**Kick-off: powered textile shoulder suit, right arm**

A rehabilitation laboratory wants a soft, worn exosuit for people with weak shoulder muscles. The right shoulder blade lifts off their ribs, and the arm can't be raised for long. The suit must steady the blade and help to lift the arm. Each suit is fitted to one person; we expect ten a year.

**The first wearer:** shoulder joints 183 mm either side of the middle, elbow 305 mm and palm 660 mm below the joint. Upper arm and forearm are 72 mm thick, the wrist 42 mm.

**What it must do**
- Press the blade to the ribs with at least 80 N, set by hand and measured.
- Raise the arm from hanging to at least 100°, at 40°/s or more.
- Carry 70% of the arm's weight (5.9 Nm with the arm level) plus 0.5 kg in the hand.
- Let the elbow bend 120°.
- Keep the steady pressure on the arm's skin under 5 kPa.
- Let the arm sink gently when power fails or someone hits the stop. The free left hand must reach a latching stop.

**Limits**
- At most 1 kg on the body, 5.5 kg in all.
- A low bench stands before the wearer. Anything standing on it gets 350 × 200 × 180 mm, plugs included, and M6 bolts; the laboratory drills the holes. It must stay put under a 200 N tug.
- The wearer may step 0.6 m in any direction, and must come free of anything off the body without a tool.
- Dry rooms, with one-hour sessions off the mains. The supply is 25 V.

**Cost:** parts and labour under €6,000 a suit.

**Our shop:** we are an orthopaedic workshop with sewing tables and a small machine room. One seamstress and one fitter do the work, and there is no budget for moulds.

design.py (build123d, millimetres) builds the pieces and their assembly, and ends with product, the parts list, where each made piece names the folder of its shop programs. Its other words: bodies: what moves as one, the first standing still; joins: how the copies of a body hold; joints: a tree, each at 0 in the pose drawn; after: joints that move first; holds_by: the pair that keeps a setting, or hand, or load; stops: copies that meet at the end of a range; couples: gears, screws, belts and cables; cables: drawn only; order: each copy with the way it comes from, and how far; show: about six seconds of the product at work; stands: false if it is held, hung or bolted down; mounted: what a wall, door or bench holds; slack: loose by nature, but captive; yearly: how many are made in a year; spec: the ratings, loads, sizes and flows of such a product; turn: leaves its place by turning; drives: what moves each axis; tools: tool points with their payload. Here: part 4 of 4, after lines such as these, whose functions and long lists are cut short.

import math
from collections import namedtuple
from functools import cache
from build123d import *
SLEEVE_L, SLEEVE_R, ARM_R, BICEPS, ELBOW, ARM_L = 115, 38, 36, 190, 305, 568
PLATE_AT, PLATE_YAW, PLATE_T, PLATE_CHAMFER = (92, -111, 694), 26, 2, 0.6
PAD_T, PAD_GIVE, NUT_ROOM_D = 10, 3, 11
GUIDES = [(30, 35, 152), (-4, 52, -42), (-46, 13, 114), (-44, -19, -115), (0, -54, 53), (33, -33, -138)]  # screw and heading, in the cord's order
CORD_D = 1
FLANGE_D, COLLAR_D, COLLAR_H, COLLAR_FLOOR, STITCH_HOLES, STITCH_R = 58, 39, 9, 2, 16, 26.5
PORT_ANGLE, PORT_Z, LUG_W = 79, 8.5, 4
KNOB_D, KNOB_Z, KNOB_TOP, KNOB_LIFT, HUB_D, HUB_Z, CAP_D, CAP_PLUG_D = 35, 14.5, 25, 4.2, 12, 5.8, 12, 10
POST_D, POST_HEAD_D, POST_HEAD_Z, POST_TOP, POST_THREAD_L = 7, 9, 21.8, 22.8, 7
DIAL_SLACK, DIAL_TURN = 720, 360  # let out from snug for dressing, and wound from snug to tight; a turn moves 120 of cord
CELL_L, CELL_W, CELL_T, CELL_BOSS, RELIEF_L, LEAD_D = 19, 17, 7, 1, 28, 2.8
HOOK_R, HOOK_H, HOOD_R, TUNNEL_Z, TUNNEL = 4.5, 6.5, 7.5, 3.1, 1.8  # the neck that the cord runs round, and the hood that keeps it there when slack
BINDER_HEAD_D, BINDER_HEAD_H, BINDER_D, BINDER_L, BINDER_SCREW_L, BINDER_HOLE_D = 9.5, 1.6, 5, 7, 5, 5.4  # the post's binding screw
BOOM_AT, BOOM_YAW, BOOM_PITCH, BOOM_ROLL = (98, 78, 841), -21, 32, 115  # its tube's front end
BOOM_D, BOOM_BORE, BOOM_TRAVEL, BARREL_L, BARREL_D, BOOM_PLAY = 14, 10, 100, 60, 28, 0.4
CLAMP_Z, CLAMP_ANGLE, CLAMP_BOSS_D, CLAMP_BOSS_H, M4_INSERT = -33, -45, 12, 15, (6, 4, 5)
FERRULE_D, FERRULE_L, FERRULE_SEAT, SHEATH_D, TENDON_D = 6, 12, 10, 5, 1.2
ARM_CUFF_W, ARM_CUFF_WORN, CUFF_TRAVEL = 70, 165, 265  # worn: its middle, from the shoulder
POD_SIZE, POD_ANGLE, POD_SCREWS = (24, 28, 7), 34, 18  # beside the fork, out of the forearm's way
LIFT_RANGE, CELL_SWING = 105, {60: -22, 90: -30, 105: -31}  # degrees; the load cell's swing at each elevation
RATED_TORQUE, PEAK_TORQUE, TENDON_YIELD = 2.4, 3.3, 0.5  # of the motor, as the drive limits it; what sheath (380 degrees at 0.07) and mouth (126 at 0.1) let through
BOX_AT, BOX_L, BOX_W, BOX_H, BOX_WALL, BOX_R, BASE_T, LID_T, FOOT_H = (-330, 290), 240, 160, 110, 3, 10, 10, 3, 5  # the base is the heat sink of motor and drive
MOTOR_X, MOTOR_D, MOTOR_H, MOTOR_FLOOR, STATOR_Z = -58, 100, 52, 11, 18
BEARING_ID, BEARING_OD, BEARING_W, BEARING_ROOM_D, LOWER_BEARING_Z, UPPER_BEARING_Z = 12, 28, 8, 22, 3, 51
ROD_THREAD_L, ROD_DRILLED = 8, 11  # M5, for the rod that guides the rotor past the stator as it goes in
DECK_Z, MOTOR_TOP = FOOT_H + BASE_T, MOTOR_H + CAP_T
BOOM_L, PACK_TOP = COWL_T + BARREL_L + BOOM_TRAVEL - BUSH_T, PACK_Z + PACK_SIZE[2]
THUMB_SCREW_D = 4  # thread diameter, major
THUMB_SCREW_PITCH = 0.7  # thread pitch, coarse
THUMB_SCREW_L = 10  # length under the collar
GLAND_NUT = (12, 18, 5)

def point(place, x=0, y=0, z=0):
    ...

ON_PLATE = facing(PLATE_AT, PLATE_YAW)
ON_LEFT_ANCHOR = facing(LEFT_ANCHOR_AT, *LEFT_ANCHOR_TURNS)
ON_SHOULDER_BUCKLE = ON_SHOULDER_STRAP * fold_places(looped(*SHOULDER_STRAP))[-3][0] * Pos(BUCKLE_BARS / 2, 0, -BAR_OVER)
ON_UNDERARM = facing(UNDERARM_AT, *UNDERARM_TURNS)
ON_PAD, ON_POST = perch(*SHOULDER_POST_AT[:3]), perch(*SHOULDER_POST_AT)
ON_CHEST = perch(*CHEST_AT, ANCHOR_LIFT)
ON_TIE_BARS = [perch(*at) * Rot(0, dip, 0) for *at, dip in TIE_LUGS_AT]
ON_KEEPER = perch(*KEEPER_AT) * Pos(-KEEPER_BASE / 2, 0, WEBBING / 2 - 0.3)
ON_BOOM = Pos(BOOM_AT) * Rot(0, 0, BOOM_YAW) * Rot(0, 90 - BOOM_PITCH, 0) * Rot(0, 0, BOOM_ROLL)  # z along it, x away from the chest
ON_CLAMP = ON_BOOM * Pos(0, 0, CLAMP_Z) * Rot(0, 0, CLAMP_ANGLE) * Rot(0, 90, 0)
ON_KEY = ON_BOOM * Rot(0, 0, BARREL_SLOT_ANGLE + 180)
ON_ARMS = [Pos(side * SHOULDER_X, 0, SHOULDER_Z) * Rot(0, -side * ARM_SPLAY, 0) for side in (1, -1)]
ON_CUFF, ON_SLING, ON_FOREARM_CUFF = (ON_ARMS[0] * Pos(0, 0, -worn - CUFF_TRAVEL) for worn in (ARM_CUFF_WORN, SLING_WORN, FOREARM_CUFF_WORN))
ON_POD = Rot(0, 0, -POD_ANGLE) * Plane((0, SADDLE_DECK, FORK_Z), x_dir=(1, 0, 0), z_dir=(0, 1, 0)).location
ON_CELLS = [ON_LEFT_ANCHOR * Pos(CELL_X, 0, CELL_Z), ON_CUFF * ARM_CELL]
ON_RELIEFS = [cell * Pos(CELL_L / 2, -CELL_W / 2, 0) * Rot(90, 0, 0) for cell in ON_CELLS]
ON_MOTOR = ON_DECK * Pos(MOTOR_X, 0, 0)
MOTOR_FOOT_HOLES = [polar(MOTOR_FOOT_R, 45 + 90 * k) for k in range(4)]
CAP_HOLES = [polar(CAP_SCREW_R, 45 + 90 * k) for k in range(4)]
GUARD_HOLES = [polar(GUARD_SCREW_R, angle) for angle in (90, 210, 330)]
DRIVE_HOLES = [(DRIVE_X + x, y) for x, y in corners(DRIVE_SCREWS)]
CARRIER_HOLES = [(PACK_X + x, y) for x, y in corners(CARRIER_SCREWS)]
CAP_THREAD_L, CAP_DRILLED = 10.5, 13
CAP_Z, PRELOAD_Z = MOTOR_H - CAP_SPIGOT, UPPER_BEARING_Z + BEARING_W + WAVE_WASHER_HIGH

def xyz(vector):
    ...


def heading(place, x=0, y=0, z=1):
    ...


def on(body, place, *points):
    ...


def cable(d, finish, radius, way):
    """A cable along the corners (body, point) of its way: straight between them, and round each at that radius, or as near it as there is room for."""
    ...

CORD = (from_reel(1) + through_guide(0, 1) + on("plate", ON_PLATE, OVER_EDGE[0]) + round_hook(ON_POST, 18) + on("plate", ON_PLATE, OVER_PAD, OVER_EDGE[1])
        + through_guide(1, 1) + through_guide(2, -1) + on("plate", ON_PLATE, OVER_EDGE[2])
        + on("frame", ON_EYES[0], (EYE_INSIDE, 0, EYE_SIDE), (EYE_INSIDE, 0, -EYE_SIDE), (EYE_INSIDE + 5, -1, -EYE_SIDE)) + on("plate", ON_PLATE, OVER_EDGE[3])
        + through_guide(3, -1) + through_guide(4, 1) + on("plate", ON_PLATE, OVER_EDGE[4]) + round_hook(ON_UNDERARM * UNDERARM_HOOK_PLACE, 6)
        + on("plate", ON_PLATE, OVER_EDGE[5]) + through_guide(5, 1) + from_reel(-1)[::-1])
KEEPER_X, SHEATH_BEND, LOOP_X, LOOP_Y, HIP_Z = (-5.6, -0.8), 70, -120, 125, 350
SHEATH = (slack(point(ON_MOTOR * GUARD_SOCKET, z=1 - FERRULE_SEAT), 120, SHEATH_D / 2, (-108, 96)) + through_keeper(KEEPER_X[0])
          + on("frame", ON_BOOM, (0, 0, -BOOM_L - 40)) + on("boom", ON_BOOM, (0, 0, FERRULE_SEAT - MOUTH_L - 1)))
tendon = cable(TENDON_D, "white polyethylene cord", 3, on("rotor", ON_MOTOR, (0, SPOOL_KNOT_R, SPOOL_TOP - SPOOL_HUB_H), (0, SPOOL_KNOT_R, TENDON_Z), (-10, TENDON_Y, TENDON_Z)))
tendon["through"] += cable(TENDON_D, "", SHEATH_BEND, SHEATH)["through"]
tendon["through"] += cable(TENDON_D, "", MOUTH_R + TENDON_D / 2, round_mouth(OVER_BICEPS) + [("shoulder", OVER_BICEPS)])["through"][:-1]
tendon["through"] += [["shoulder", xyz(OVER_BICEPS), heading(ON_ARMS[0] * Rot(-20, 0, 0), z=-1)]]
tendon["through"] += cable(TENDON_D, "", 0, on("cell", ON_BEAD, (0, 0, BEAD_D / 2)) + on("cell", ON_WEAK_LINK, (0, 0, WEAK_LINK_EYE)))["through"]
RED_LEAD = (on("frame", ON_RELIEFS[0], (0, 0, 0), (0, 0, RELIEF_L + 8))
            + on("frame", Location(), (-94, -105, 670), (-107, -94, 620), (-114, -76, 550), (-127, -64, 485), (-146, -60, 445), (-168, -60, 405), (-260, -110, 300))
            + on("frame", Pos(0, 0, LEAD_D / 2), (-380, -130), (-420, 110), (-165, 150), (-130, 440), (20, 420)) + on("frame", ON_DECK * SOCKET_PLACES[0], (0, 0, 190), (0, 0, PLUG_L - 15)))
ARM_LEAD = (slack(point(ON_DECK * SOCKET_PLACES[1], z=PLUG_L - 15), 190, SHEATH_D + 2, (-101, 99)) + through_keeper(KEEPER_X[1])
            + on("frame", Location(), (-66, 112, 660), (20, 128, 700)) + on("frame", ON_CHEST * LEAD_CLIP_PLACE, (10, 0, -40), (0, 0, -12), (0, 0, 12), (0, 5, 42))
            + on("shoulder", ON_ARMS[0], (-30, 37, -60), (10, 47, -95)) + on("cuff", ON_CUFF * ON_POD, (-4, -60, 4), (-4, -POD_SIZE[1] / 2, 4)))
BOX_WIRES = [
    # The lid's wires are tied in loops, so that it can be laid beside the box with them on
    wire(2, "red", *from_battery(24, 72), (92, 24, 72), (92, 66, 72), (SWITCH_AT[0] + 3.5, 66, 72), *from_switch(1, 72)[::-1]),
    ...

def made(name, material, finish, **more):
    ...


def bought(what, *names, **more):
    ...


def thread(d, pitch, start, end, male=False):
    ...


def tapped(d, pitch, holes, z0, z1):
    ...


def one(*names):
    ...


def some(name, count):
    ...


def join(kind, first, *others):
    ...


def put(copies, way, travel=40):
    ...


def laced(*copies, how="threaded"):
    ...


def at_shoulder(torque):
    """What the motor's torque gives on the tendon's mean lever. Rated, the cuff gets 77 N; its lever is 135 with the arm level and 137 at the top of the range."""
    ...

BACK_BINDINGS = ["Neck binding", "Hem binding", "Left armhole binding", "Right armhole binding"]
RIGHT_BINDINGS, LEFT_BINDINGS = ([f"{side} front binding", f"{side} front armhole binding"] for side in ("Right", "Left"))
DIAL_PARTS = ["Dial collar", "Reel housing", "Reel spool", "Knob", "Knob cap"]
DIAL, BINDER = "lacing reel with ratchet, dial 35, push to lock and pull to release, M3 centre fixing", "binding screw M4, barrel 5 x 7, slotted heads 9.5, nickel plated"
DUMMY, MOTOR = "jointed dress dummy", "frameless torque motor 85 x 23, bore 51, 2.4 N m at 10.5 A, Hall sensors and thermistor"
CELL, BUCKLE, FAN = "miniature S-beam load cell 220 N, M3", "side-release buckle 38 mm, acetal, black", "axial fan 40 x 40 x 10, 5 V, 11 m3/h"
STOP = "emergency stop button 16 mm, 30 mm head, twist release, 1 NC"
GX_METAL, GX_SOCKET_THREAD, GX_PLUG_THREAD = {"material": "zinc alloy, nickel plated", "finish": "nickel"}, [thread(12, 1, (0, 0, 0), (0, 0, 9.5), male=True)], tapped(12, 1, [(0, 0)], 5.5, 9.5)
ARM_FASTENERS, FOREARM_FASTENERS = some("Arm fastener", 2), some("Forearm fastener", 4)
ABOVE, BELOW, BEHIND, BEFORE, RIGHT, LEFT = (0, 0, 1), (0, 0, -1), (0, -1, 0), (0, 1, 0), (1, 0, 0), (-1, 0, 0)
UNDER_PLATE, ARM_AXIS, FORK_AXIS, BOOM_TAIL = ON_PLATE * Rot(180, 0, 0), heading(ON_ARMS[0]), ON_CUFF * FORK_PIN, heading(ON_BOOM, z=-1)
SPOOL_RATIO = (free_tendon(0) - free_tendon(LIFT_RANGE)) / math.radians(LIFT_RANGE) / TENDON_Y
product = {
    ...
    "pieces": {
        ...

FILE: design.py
        **made("Motor shaft", "stainless steel 303", "stainless steel", threads=tapped(5, 0.8, [(0, 0)], LOWER_BEARING_Z, LOWER_BEARING_Z + ROD_THREAD_L)),
        **made("Motor housing", "aluminium 6061-T6", "aluminium", threads=tapped(4, 0.7, MOTOR_FOOT_HOLES, 0, MOTOR_FLOOR) + tapped(3, 0.5, CAP_HOLES, MOTOR_H, MOTOR_H - CAP_THREAD_L)),
        **made("Motor cap", "aluminium 6061-T6", "aluminium", threads=tapped(3, 0.5, GUARD_HOLES, MOTOR_TOP, CAP_Z)),
        **made("Tendon spool", "aluminium 6061-T6", "aluminium"),
        **made("Base plate", "aluminium 6061-T6", "aluminium", threads=tapped(3, 0.5, DRIVE_HOLES + CARRIER_HOLES, 0, -BASE_T)),
        **made("Box", "PETG", "dark grey plastic"),
        **made("Lid", "acrylic", "clear"),
        **made("Control board", "FR4", "green"),
        **bought("nylon binding tape, off the roll", *BACK_BINDINGS, *RIGHT_BINDINGS, *LEFT_BINDINGS, "Pad binding", material="fabric", finish="black fabric"),
        # Each fastener is a hook tape and a loop tape, drawn closed as one piece
        **bought("sew-on hook and loop tape, low profile, 50 wide, off the roll", "Arm fastener", "Forearm fastener", material="fabric", finish="dark grey fabric"),
        **bought("sew-on hook and loop tape, low profile, 20 wide, off the roll", "Keeper fastener", material="fabric", finish="dark grey fabric"),
        **bought("sew-on hook and loop tape, heavy duty, 20 wide, off the roll", "Cross fastener", "Collar fastener", material="fabric", finish="dark grey fabric"),
        **bought(DIAL, *[name for name in DIAL_PARTS if name != "Reel housing"], material="pom", finish="black plastic"),
        **bought(DIAL, "Reel housing", material="pom", finish="black plastic", threads=tapped(3, 0.5, [(0, 0)], COLLAR_FLOOR, COLLAR_FLOOR + POST_THREAD_L)),
        **bought("two-bar buckle for 35 mm webbing", "Shoulder buckle", material="acetal", finish="black plastic"),
        **bought(BUCKLE, "Chest buckle socket", material="pom", finish="black plastic", grams=6.4),
        **bought(BUCKLE, "Chest buckle plug", material="pom", finish="black plastic", grams=5.6),
        **bought(CELL, "Load cell", material="aluminium", finish="#b01e32 paint",
                 threads=[thread(3, 0.5, (x, 0, 0), (x + deep, 0, 0)) for x, deep in ((0, 5), (CELL_L + 2 * CELL_BOSS, -5))]),
        **bought(CELL, "Cell relief", material="stainless steel", finish="blackened steel"),
        **bought("eye bolt M3 x 4", "Eye bolt", material="stainless steel", finish="bright steel", threads=[thread(3, 0.5, (0, 0, 0), (-4, 0, 0), male=True)]),
        **bought("breakaway connector 8 x 18 with calibrated pin, 160 N +-10%, M3 stud and cord eye", "Weak link", material="aluminium", finish="orange paint",
                 threads=[thread(3, 0.5, (0, 0, 0), (0, 0, -4), male=True)]),
        **bought("rubber ball stop for cord, 16 mm", "Stop bead", material="rubber", finish="red rubber"),
        **bought("aluminium round spacer M3 x 3, plain, outside 6", "Cell spacer", material="aluminium", finish="plain aluminium", grams=0.16),
        **bought(BINDER, "Post screw", material="brass", finish="nickel", threads=[thread(4, 0.7, (0, 0, 0), (0, 0, -BINDER_SCREW_L), male=True)]),
        **bought(BINDER, "Post nut", material="brass", finish="nickel", threads=tapped(4, 0.7, [(0, 0)], -BINDER_L, 0)),
        **bought("knurled thumb screw M4 x 10, with collar, head 16 x 9.5", "Boom screw", material="stainless steel 303", finish="stainless steel", grams=8.5,
                 threads=[thread(THUMB_SCREW_D, THUMB_SCREW_PITCH, (0, 0, 0), (0, 0, -THUMB_SCREW_L), male=True)]),
        **bought("sheath ferrule 6 x 12, for 5 mm lined sheath", "Ferrule", material="brass", finish="nickel"),
        **bought("inertial sensor module 5 V, I2C, in its case", "Sensor pod", material="ABS", finish="dark grey plastic", grams=7),
        **bought("on-axis magnetic encoder module, 14 bit, 5 V", "Encoder", material="FR4", finish="green", grams=3),
        **bought("servo drive for brushless motors, 12 to 48 V, 20 A, 30 A peak, isolated enable input", "Servo drive", material="aluminium, FR4", finish="black plastic", grams=50),
        **bought("lithium-ion pack 7S1P 18650, 25.2 V 3.5 Ah, with protection board and thermistor", "Battery", material="lithium-ion cells", finish="blue plastic", grams=370),
        **bought("GLAND M12", "Sheath gland"),
        **bought("cable gland locknut M12 x 1.5, 18 across flats", "Gland nut", material="pa6", finish="light grey", grams=1, threads=tapped(12, 1.5, [(0, 0)], 0, GLAND_NUT[2])),
        **bought(MOTOR, "Stator", material="laminated silicon steel", finish="steel", grams=290.6),
        **bought(MOTOR, "Windings", material="copper, potted", finish="copper", grams=170),
        **bought(MOTOR, "Rotor", material="steel ring with neodymium magnets", finish="nickel", grams=191.2),
        **bought(MOTOR, "Motor leads", material="copper wire in ptfe, glass-epoxy board", finish="green", grams=3.5),
        **bought(FAN, "Fan frame", material="pbt, glass-filled", finish="black plastic", grams=9.9),
        **bought(FAN, "Fan rotor", material="pbt, glass-filled, on a steel ring magnet", finish="dark grey plastic", grams=6.8),
        **bought(STOP, "Stop button body", material="pa6", finish="black plastic", grams=5, threads=[thread(16, 1, (0, 0, -9.5), (0, 0, -0.5), male=True)]),
        **bought(STOP, "Stop button head", material="pa6", finish="red plastic", grams=6),
        **bought(STOP, "Stop button nut", material="pa6", finish="grey plastic", grams=1.5, threads=tapped(16, 1, [(0, 0)], -5.9, -2)),
        **bought(STOP, "Stop button contacts", material="pa6", finish="grey plastic", grams=5),
        # Four pins for the stabiliser and six for the arm: neither plug goes into the other's socket
        **bought("GX aviation connector, 12 mm panel socket, 4 pins, 125 V, 5 A", "Stabiliser socket", **GX_METAL, grams=6.3, threads=GX_SOCKET_THREAD),
        **bought("GX aviation connector, 12 mm panel socket, 6 pins, 125 V, 3 A", "Sensor socket", **GX_METAL, grams=6.3, threads=GX_SOCKET_THREAD),
        **bought("panel nut M12 x 1, 14 across flats", "Socket nut", material="brass, nickel plated", finish="nickel", threads=tapped(12, 1, [(0, 0)], 0, 2)),
        **bought("GX aviation plug GX12-4, 4 contacts, 5 mm cable, 125 V, 5 A", "Stabiliser plug", **GX_METAL, grams=12.7, threads=GX_PLUG_THREAD),
        **bought("GX aviation plug GX12-6, 6 contacts, 5 mm cable, 125 V, 3 A", "Sensor plug", **GX_METAL, grams=12.7, threads=GX_PLUG_THREAD),
        **bought("wave spring washer for bearing 6001, 27.6 x 23 x 0.3, 40 N", "Wave washer", material="spring steel", finish="bright steel", grams=0.431, flexible=True),
        **bought("BEARING 6001", "Bearing inner ring", "Bearing outer ring"),
        **bought("MAGNET 6x3", "Encoder magnet"),  # the kind that is magnetised across its diameter
        **bought("FOOT 16x5", "Foot"),
        **bought("SWITCH rocker", "Main switch"),
        **bought("JACK 5.5x2.1", "Charge jack"),
        **bought("slotted spring pin ISO 8752 3 x 20, heavy duty, 6.32 kN", "Cross pin", material="spring steel", finish="oiled spring steel", grams=0.662, flexible=True),
        **bought("INSERT M3x4", "Board insert"),
        **bought("INSERT M3x6", "Box insert"),
        **bought("INSERT M4x6", "Boom insert"),
        **bought("TAPPING 2.2x6.5", "Pod screw", "Encoder screw"),
        # Screws in metal threads, and the eye bolts, go in with removable threadlocker
        **bought("ISO7380 M3x6", "Board screw"),
        **bought("ISO7380 M3x8", "Lid screw"),
        **bought("ISO7380 M3x10", "Dial screw"),
        **bought("ISO7380 M3x16", "Fan screw", "Base screw"),
        **bought("ISO7380 M4x10", "Guide screw", finish="bright steel"),
        **bought("ISO7380 M4x16", "Motor screw"),
        **bought("ISO4762 M3x10", "Cell screw", "Guard screw", "Drive screw"),
        **bought("ISO4762 M3x20", "Cap screw"),
        **bought("ISO4762 M3x35", "Carrier screw"),
        **bought("ISO4762 M4x20", "Fork screw"),
        **bought("ISO4032 M3", "Fan nut"),
        **bought("ISO10511 M4", "Guide nut", "Fork nut"),
        **bought("ISO4035 M8x1", "Jack nut"),
        **bought("ISO7089 M3", "Dial washer"),
    },
    "bodies": {
        "frame": [],
        "shoulder": one("Wearer shoulder"),
        "arm": one("Wearer arm"),
        "cuff": one("Arm lining", "Arm cuff", "Arm cuff tab", "Elbow sling", "Forearm lining", "Forearm cuff", "Forearm cuff tab", "Arm anchor", "Fork screw", "Fork nut", "Sensor pod")
        + ARM_FASTENERS + FOREARM_FASTENERS + some("Link strap", 2) + some("Pod screw", 2),
        "cell": ["Load cell-2", "Cell relief-2", "Eye bolt-2"] + one("Weak link", "Stop bead"),
        "boom": one("Boom", "Boom bush", "Tendon mouth", "Mouth cowl") + ["Ferrule-2"],
        "rotor": one("Rotor", "Motor shaft", "Tendon spool", "Cross pin", "Encoder magnet") + some("Bearing inner ring", 2),
        "plate": one("Pressure plate", "Plate pad", "Dial collar", "Reel housing", "Dial screw", "Dial washer")
        + [copy for name in ("Cord guide", "Guide screw", "Guide nut") for copy in some(name, len(GUIDES))],
        "reel": one("Reel spool"),
        "knob": one("Knob", "Knob cap"),
    },
    "joins": [
        *join("glue", "Blade shell-1", "Shell liner-1", "Shell backing-1"),
        *join("sew", "Back panel-1", *one(*BACK_BINDINGS, "Shell backing", "Back stay", "Shoulder pad"), *some("Side panel", 2), *some("Shoulder yoke", 2)),
        *join("sew", "Right front panel-1", *one(*RIGHT_BINDINGS), "Side panel-1", "Shoulder yoke-1", *some("Chest strap", 2)),
        *join("sew", "Left front panel-1", *one(*LEFT_BINDINGS), "Side panel-2", "Shoulder yoke-2", *some("Chest adjuster", 2), "Front strap-1", "Underarm strap-1", "Sheath keeper-1"),
        *join("sew", "Side panel-1", "Anchor tab-1", "Side tie-1"),
        # The lift's harness closes round the trunk: shoulder tie, stay and cross tie are box-stitched through all layers, at the shoulder pad and at the left side panel
        *join("sew", "Side panel-2", "Cross tie-1"),
        *join("sew", "Shoulder pad-1", "Shoulder yoke-1", "Pad binding-1", "Pad strap-1"),
        *join("sew", "Pad strap-1", "Shoulder tie-1"),
        *join("sew", "Collar tie-1", "Left front panel-1", "Shoulder yoke-2", "Collar fastener-1"),
        *join("sew", "Cross tie-1", "Cross fastener-1"),
        *join("sew", "Sheath keeper-1", "Keeper fastener-1"),
        *join("sew", "Front pad-1", "Right front panel-1", "Right front armhole binding-1", "Shoulder anchor-1"),
        # No knots: each strap is looped round its bar and bar-tacked
        *join("tie", "Left anchor-1", "Shoulder strap-1", "Underarm strap-1"),
        *join("tie", "Shoulder anchor-1", "Shoulder tie-1", "Side tie-1"),
        *join("glue", "Pressure plate-1", "Plate pad-1"),
        *join("glue", "Boom-1", "Tendon mouth-1", "Mouth cowl-1", "Boom bush-1"),
        *join("glue", "Tendon mouth-1", "Ferrule-2", "Mouth cowl-1"),
        *[[cell, relief, "glue"] for cell, relief in zip(some("Load cell", 2), some("Cell relief", 2))],  # the cell is sold with its relief on
        # A fastener's loop tape is sewn to the cuff, and its hook tape to the tab or link strap
        *join("sew", "Arm cuff-1", "Arm lining-1", *ARM_FASTENERS, *some("Link strap", 2), "Arm anchor-1"),
        *join("sew", "Arm cuff tab-1", *ARM_FASTENERS),
        *join("sew", "Elbow sling-1", *some("Link strap", 2)),
        *join("sew", "Forearm cuff-1", "Forearm lining-1", *FOREARM_FASTENERS),
        *join("sew", "Forearm cuff tab-1", *FOREARM_FASTENERS[:2]),
        *[[link, fastener, "sew"] for link, fastener in zip(some("Link strap", 2), FOREARM_FASTENERS[2:])],
        *join("glue", "Base plate-1", "Battery pad-1", *some("Foot", 4)),
        *join("glue", "Motor housing-1", "Stator-1"),
        *join("glue", "Motor shaft-1", "Rotor-1", "Encoder magnet-1"),
        *join("press", "Motor shaft-1", "Cross pin-1", *some("Bearing inner ring", 2)),
        *join("press", "Tendon spool-1", "Cross pin-1"),
        *join("glue", "Spool guard-1", "Ferrule-1"),
        # The knurled inserts are melted in with a hot tip
        *join("press", "Board carrier-1", *some("Board insert", 4)),
        *join("press", "Box-1", *some("Box insert", 8)),
        *join("press", "Shoulder anchor-1", "Boom insert-1"),
        *join("snap", "Lid-1", "Main switch-1"),
    ],
    "joints": [
        # The tendon lies in the plane of this hinge, and its bead ends the lift. The wearer can raise the arm 30 degrees further, or fully with the boom pushed in, and out to the side
        {"name": "elevation", "type": "hinge", "on": "frame", "moves": "shoulder", "at": xyz(ON_ARMS[0].position), "axis": [1, 0, 0], "range": [0, LIFT_RANGE],
         "after": {"don": CUFF_TRAVEL, "boom": BOOM_TRAVEL, "swing": CELL_SWING[LIFT_RANGE]}},
        # The wearer's own muscles turn and hold the arm, and the tendon's pull only centres it
        {"name": "rotation", "type": "hinge", "on": "shoulder", "moves": "arm", "at": xyz(point(ON_ARMS[0], z=-SLEEVE_L)), "axis": ARM_AXIS, "range": [-25, 25], "holds_by": "hand"},
        # The cuffs are opened, moved up the arm and closed again; they then hold by their linings, the swell of the forearm and the sling
        {"name": "don", "type": "slide", "on": "arm", "moves": "cuff", "at": xyz(ON_CUFF.position), "axis": ARM_AXIS, "range": [0, CUFF_TRAVEL], "holds_by": ["Arm lining-1", "Wearer arm-1"]},
        # The cell hangs between its eye and the weak link, in line with the tendon; its eye also rocks sideways in the fork
        {"name": "swing", "type": "hinge", "on": "cuff", "moves": "cell", "at": xyz(FORK_AXIS.position), "axis": heading(FORK_AXIS), "slack": True},
        {"name": "boom", "type": "slide", "on": "frame", "moves": "boom", "at": xyz(point(ON_BOOM, z=CLAMP_Z)), "axis": heading(ON_BOOM), "range": [0, BOOM_TRAVEL],
         "holds_by": ["Boom screw-1", "Boom-1"]},
        {"name": "rotor", "type": "hinge", "on": "frame", "moves": "rotor", "at": xyz(point(ON_MOTOR, z=STATOR_Z)), "axis": [0, 0, 1]},
        # The plate floats in its cord, and nothing but the six strands guides it
        {"name": "press", "type": "slide", "on": "frame", "moves": "plate", "at": xyz(PLATE_AT), "axis": heading(UNDER_PLATE), "range": [-PAD_GIVE * DIAL_SLACK / DIAL_TURN, PAD_GIVE]},
        # The dial has no stop: the cord's length and pull end its range, and it turns back only with the knob pulled up
        {"name": "dial", "type": "hinge", "on": "plate", "moves": "reel", "at": xyz(point(ON_PLATE, z=PORT_Z)), "axis": heading(UNDER_PLATE), "range": [-DIAL_SLACK, DIAL_TURN],
         "holds_by": ["Reel spool-1", "Reel housing-1"]},
        {"name": "release", "type": "slide", "on": "reel", "moves": "knob", "at": xyz(point(ON_PLATE, z=KNOB_Z)), "axis": heading(ON_PLATE), "range": [0, KNOB_LIFT],
         "holds_by": ["Knob-1", "Reel housing-1"]},
    ],
    "stops": [{"joint": "release", "at": 0, "between": ["Knob-1", "Reel spool-1"]}, {"joint": "release", "at": KNOB_LIFT, "between": ["Knob-1", "Reel housing-1"]},
              {"joint": "boom", "at": 0, "between": ["Mouth cowl-1", "Shoulder anchor-1"]}, {"joint": "boom", "at": BOOM_TRAVEL, "between": ["Boom bush-1", "Shoulder anchor-1"]},
              {"joint": "elevation", "at": LIFT_RANGE, "between": ["Stop bead-1", "Mouth cowl-1"]}],
    # Both ratios are means: the tendon's lever changes as the arm rises, and the slack cord is taken up before the pad gives
    "couples": [{"follows": "rotor", "drive": "elevation", "ratio": -round(SPOOL_RATIO, 1), "cable": True}, {"follows": "press", "drive": "dial", "ratio": PAD_GIVE / DIAL_TURN, "cable": True}],
    "drives": [{"joint": "elevation", "by": ["Stator-1", "Rotor-1"], "rated": at_shoulder(RATED_TORQUE), "peak": at_shoulder(PEAK_TORQUE), "speed": 45}],
    "tools": [{"on": "Arm anchor-1", "at": xyz(ON_CUFF.position), "payload_kg": 1.4}],
    # Rails: the battery gives 25 V (29.4 charged) and 5 A through the main switch and a 7.5 A fuse; the board's converter makes 5 V and 1 A of it.
    # Motor: three phase wires (15 A peak, at a few volts) and the lead of Hall sensors and thermistor, from the servo drive, which gets 25 V through the relay and a three-way plug that the battery's doesn't match.
    # No holding brake: the arm must be able to sink. At a stop, a trip or a loss of power the relays' rest contacts put 1 ohm across the drive's rail, so that the motor brakes the arm on its way down.
    # The pull is governed by the cuff's load cell, and bounded by the drive's current limit (106 N) and the weak link (176 at most, under the cell's 220).
    # Encoder: its lead to the servo drive. The link lead carries set point and position between drive and board, and the drive's enable.
    # Stop button: two yellow wires on a three-way plug of their own. It feeds both relays' coils, the precharge and the enable, so it cuts the drive twice and leaves the logic on.
    # The relay closes only when a second one has lifted the braking resistor and precharged the drive's rail, and the board watches that rail fall at each stop. A 0.1 A resettable fuse guards the precharge resistor.
    # Stabiliser's load cell: red lead, four-pin socket, first bridge amplifier. Tendon's load cell and inertial sensor: joined in the pod, then black lead, six-pin socket, second amplifier and I2C.
    # Fans: 5 V from the board. Charge jack: to the battery's protection board.
    "cables": [
        cable(CORD_D, "#b4aa9b steel", HOOK_R + CORD_D / 2, CORD),
        tendon,
        cable(SHEATH_D, "black plastic", SHEATH_BEND, SHEATH),
        cable(LEAD_D, "#c81e1e plastic", 120, RED_LEAD),
        cable(3.5, "black plastic", 40, ARM_LEAD),
        cable(LEAD_D, "black plastic", 9, on("cell", ON_RELIEFS[1], (0, 0, 0), (0, 0, RELIEF_L + 10)) + on("cuff", ON_CUFF * ON_POD, (28, 2, 14), (24, 6, 4), (POD_SIZE[0] / 2, 6, 4))),
        *BOX_WIRES,
    ],
    "order": [
        {"put": one("Wearer")},
        *[put(copy, BEHIND, 120) for copy in one("Shell liner", "Blade shell", "Shell backing", "Back stay", "Back panel", *BACK_BINDINGS)],
        *[put(copy, BEFORE, 120) for copy in one("Right front panel", "Left front panel", *RIGHT_BINDINGS, *LEFT_BINDINGS)],
        put("Side panel-1", RIGHT), put("Side panel-2", LEFT), put(one("Wearer shoulder", "Wearer arm"), RIGHT, 80), put(["Wearer shoulder-2", "Wearer arm-2"], LEFT, 80),
        put(some("Shoulder yoke", 2), ABOVE, 100),
        {"group": "shoulder pad", "steps": [
            {"put": one("Pad strap")}, put("Post nut-1", ON_POST * Rot(180, 0, 0), 15), put("Shoulder post-1", ON_POST), put("Post screw-1", ON_POST),
            put("Pad binding-1", ON_POST * Rot(180, 0, 0)), put("Shoulder pad-1", ON_POST * Rot(180, 0, 0))]},
        {"group": "boom", "steps": [
            {"put": one("Tendon mouth")}, put("Mouth cowl-1", heading(ON_KEY, 0, -1, 0)), *[put(copy, BOOM_TAIL) for copy in ("Ferrule-2", "Boom-1", "Boom bush-1")]]},
        {"group": "front pad", "steps": [{"put": one("Front pad")}, put("Shoulder anchor-1", ON_CHEST), put("Boom insert-1", ON_CLAMP, 15)]},
        put("@shoulder pad", ON_POST, 80), put("@front pad", ON_CHEST, 80),
        {"group": "left harness", "steps": [
            {"put": one("Left anchor")}, put("Cell screw-1", heading(ON_CELLS[0], -1, 0, 0)),
            *[put(copies, heading(ON_CELLS[0], 1, 0, 0)) for copies in ("Cell spacer-1", one("Load cell", "Cell relief"), "Eye bolt-1")]]},
        put("@left harness", ON_LEFT_ANCHOR), put("Shoulder buckle-1", ON_SHOULDER_BUCKLE), put("Underarm anchor-1", ON_UNDERARM, 12),
        *[put(list(halves), BEFORE) for halves in zip(some("Chest buckle socket", 2), some("Chest buckle plug", 2))],
        *laced(*one("Shoulder strap", "Front strap", "Underarm strap", "Anchor tab", "Shoulder tie", "Side tie"), *some("Chest strap", 2), *some("Chest adjuster", 2), *one("Cross tie", "Collar tie")),
        *[put(copy, bar * Rot(-90, 0, 0), 30) for copy, bar in zip(one("Cross fastener", "Collar fastener"), ON_TIE_BARS[2:])], put("Sheath keeper-1", ON_KEEPER), put("Keeper fastener-1", heading(ON_KEEPER, 0, 1, 0)),
        {**put("@boom", ON_BOOM, BOOM_L + 10), "turn": {"at": xyz(BOOM_AT), "axis": heading(ON_BOOM), "angle": 180}}, put("Boom screw-1", ON_CLAMP, 15),
        # Stabiliser
        {"group": "stabiliser", "steps": [
            {"put": one("Pressure plate")}, put(some("Cord guide", 6), ON_PLATE), put(some("Guide screw", 6), ON_PLATE),
            put(some("Guide nut", 6), UNDER_PLATE), put(one(*DIAL_PARTS), ON_PLATE), *[put(copy, UNDER_PLATE) for copy in one("Dial washer", "Dial screw", "Plate pad")]]},
        put("@stabiliser", ON_PLATE, 80),
        # Drive box
        {"group": "rotor", "steps": [
            {"put": one("Motor shaft")}, put("Encoder magnet-1", ABOVE), put(["Bearing inner ring-2", "Bearing outer ring-2"], ABOVE, 50),
            put(one("Bearing inner ring", "Bearing outer ring"), BELOW), put("Rotor-1", ABOVE, 80)]},
        {"group": "motor", "steps": [
            {"put": one("Motor housing")}, put(one("Stator", "Windings", "Motor leads"), ABOVE, 60), put("@rotor", ABOVE, 60), put("Wave washer-1", ABOVE),
            put("Motor cap-1", ABOVE, 50), put(some("Cap screw", 4), ABOVE), put("Tendon spool-1", ABOVE), put("Cross pin-1", LEFT), put("Spool guard-1", ABOVE),
            put(some("Guard screw", 3), ABOVE), put("Encoder-1", ABOVE), put(some("Encoder screw", 2), ABOVE), put("Ferrule-1", RIGHT)]},
        {"group": "box", "steps": [
            {"put": one("Box")}, put(some("Box insert", 8)[:4], BELOW), put(some("Box insert", 8)[4:], ABOVE), put(one("Fan frame", "Fan rotor"), RIGHT),
            put(["Fan frame-2", "Fan rotor-2"], RIGHT), put(some("Fan screw", 8), LEFT), put(some("Fan nut", 8), RIGHT), put(one("Stabiliser socket", "Sensor socket"), LEFT),
            put(some("Socket nut", 2), RIGHT), put("Sheath gland-1", RIGHT), put("Gland nut-1", LEFT), put("Charge jack-1", BEFORE), put("Jack nut-1", BEHIND)]},
        {"group": "lid", "steps": [
            {"put": one("Lid")}, put("Main switch-1", ABOVE), put(one("Stop button body", "Stop button head"), ABOVE), put("Stop button nut-1", BELOW), put("Stop button contacts-1", BELOW)]},
        {"group": "drive box", "steps": [
            {"put": one("Base plate")}, put("@motor", ABOVE), put(some("Motor screw", 4), BELOW), put("Servo drive-1", ABOVE), put(some("Drive screw", 4), ABOVE),
            *[put(copy, ABOVE) for copy in one("Battery pad", "Battery", "Board carrier")], put(some("Carrier screw", 4), ABOVE), put(some("Board insert", 4), ABOVE), put("Control board-1", ABOVE),
            put(some("Board screw", 4), ABOVE), put("@box", ABOVE, 120), put(some("Base screw", 4), BELOW), put("@lid", ABOVE, 60), put(some("Lid screw", 4), ABOVE),
            put(some("Foot", 4), BELOW)]},
        put("@drive box", BEFORE, 100), put(one("Stabiliser plug", "Sensor plug"), RIGHT),
        # Cuffs
        {"group": "arm cell", "steps": [{"put": ["Load cell-2", "Cell relief-2"]}, put("Weak link-1", ARM_AXIS), put("Eye bolt-2", heading(ON_CUFF, z=-1))]},
        {"group": "arm anchor", "steps": [
            {"put": one("Arm anchor")}, put("@arm cell", BEFORE), put("Fork screw-1", FORK_AXIS), put("Fork nut-1", heading(FORK_AXIS, z=-1)),
            put("Sensor pod-1", ON_CUFF * ON_POD), put(some("Pod screw", 2), ON_CUFF * ON_POD)]},
        {"group": "forearm cuff", "steps": [
            {"put": one("Forearm cuff")}, put("Forearm lining-1", ARM_AXIS, 90), put(FOREARM_FASTENERS, ARM_AXIS, 90), put("Forearm cuff tab-1", BEHIND)]},
        {"group": "cuffs", "steps": [
            {"put": one("Arm cuff")}, put("Arm lining-1", ARM_AXIS, 80), put("@arm anchor", BEFORE), put(ARM_FASTENERS, BEHIND), put("Arm cuff tab-1", BEHIND),
            put("Link strap-1", RIGHT), put("Link strap-2", LEFT), put("Elbow sling-1", BEHIND, 60), put("@forearm cuff", heading(ON_CUFF, z=-1), 90)]},
        put("@cuffs", heading(ON_CUFF, z=-1), 360), *laced("Stop bead-1"),
    ],
    "show": [
        {"move": {"dial": DIAL_TURN}, "seconds": 1},
        {"move": {"don": CUFF_TRAVEL, "boom": BOOM_TRAVEL}, "seconds": 1},
        {"move": {"elevation": 90, "swing": CELL_SWING[90]}, "seconds": 1.5},
        {"move": {"rotation": 25}, "seconds": 0.5},
        {"move": {"elevation": LIFT_RANGE, "rotation": 0, "swing": CELL_SWING[LIFT_RANGE]}, "seconds": 0.7},
        {"move": {"elevation": 60, "swing": CELL_SWING[60]}, "seconds": 0.9},
        {"move": {"elevation": 0, "swing": 0}, "seconds": 0.9},
        {"move": {"release": KNOB_LIFT}, "seconds": 0.3},
        {"move": {"dial": 0}, "seconds": 0.4},
    ],
    "stands": False,
    "mounted": one("Back panel", "Base plate"),  # the vest is worn, and the box is bolted to a bench or trolley by its ears
    "spec": {"grams": 4660, "volts": 25},  # the box's 4 kg and an estimate of 660 g for what is worn
}
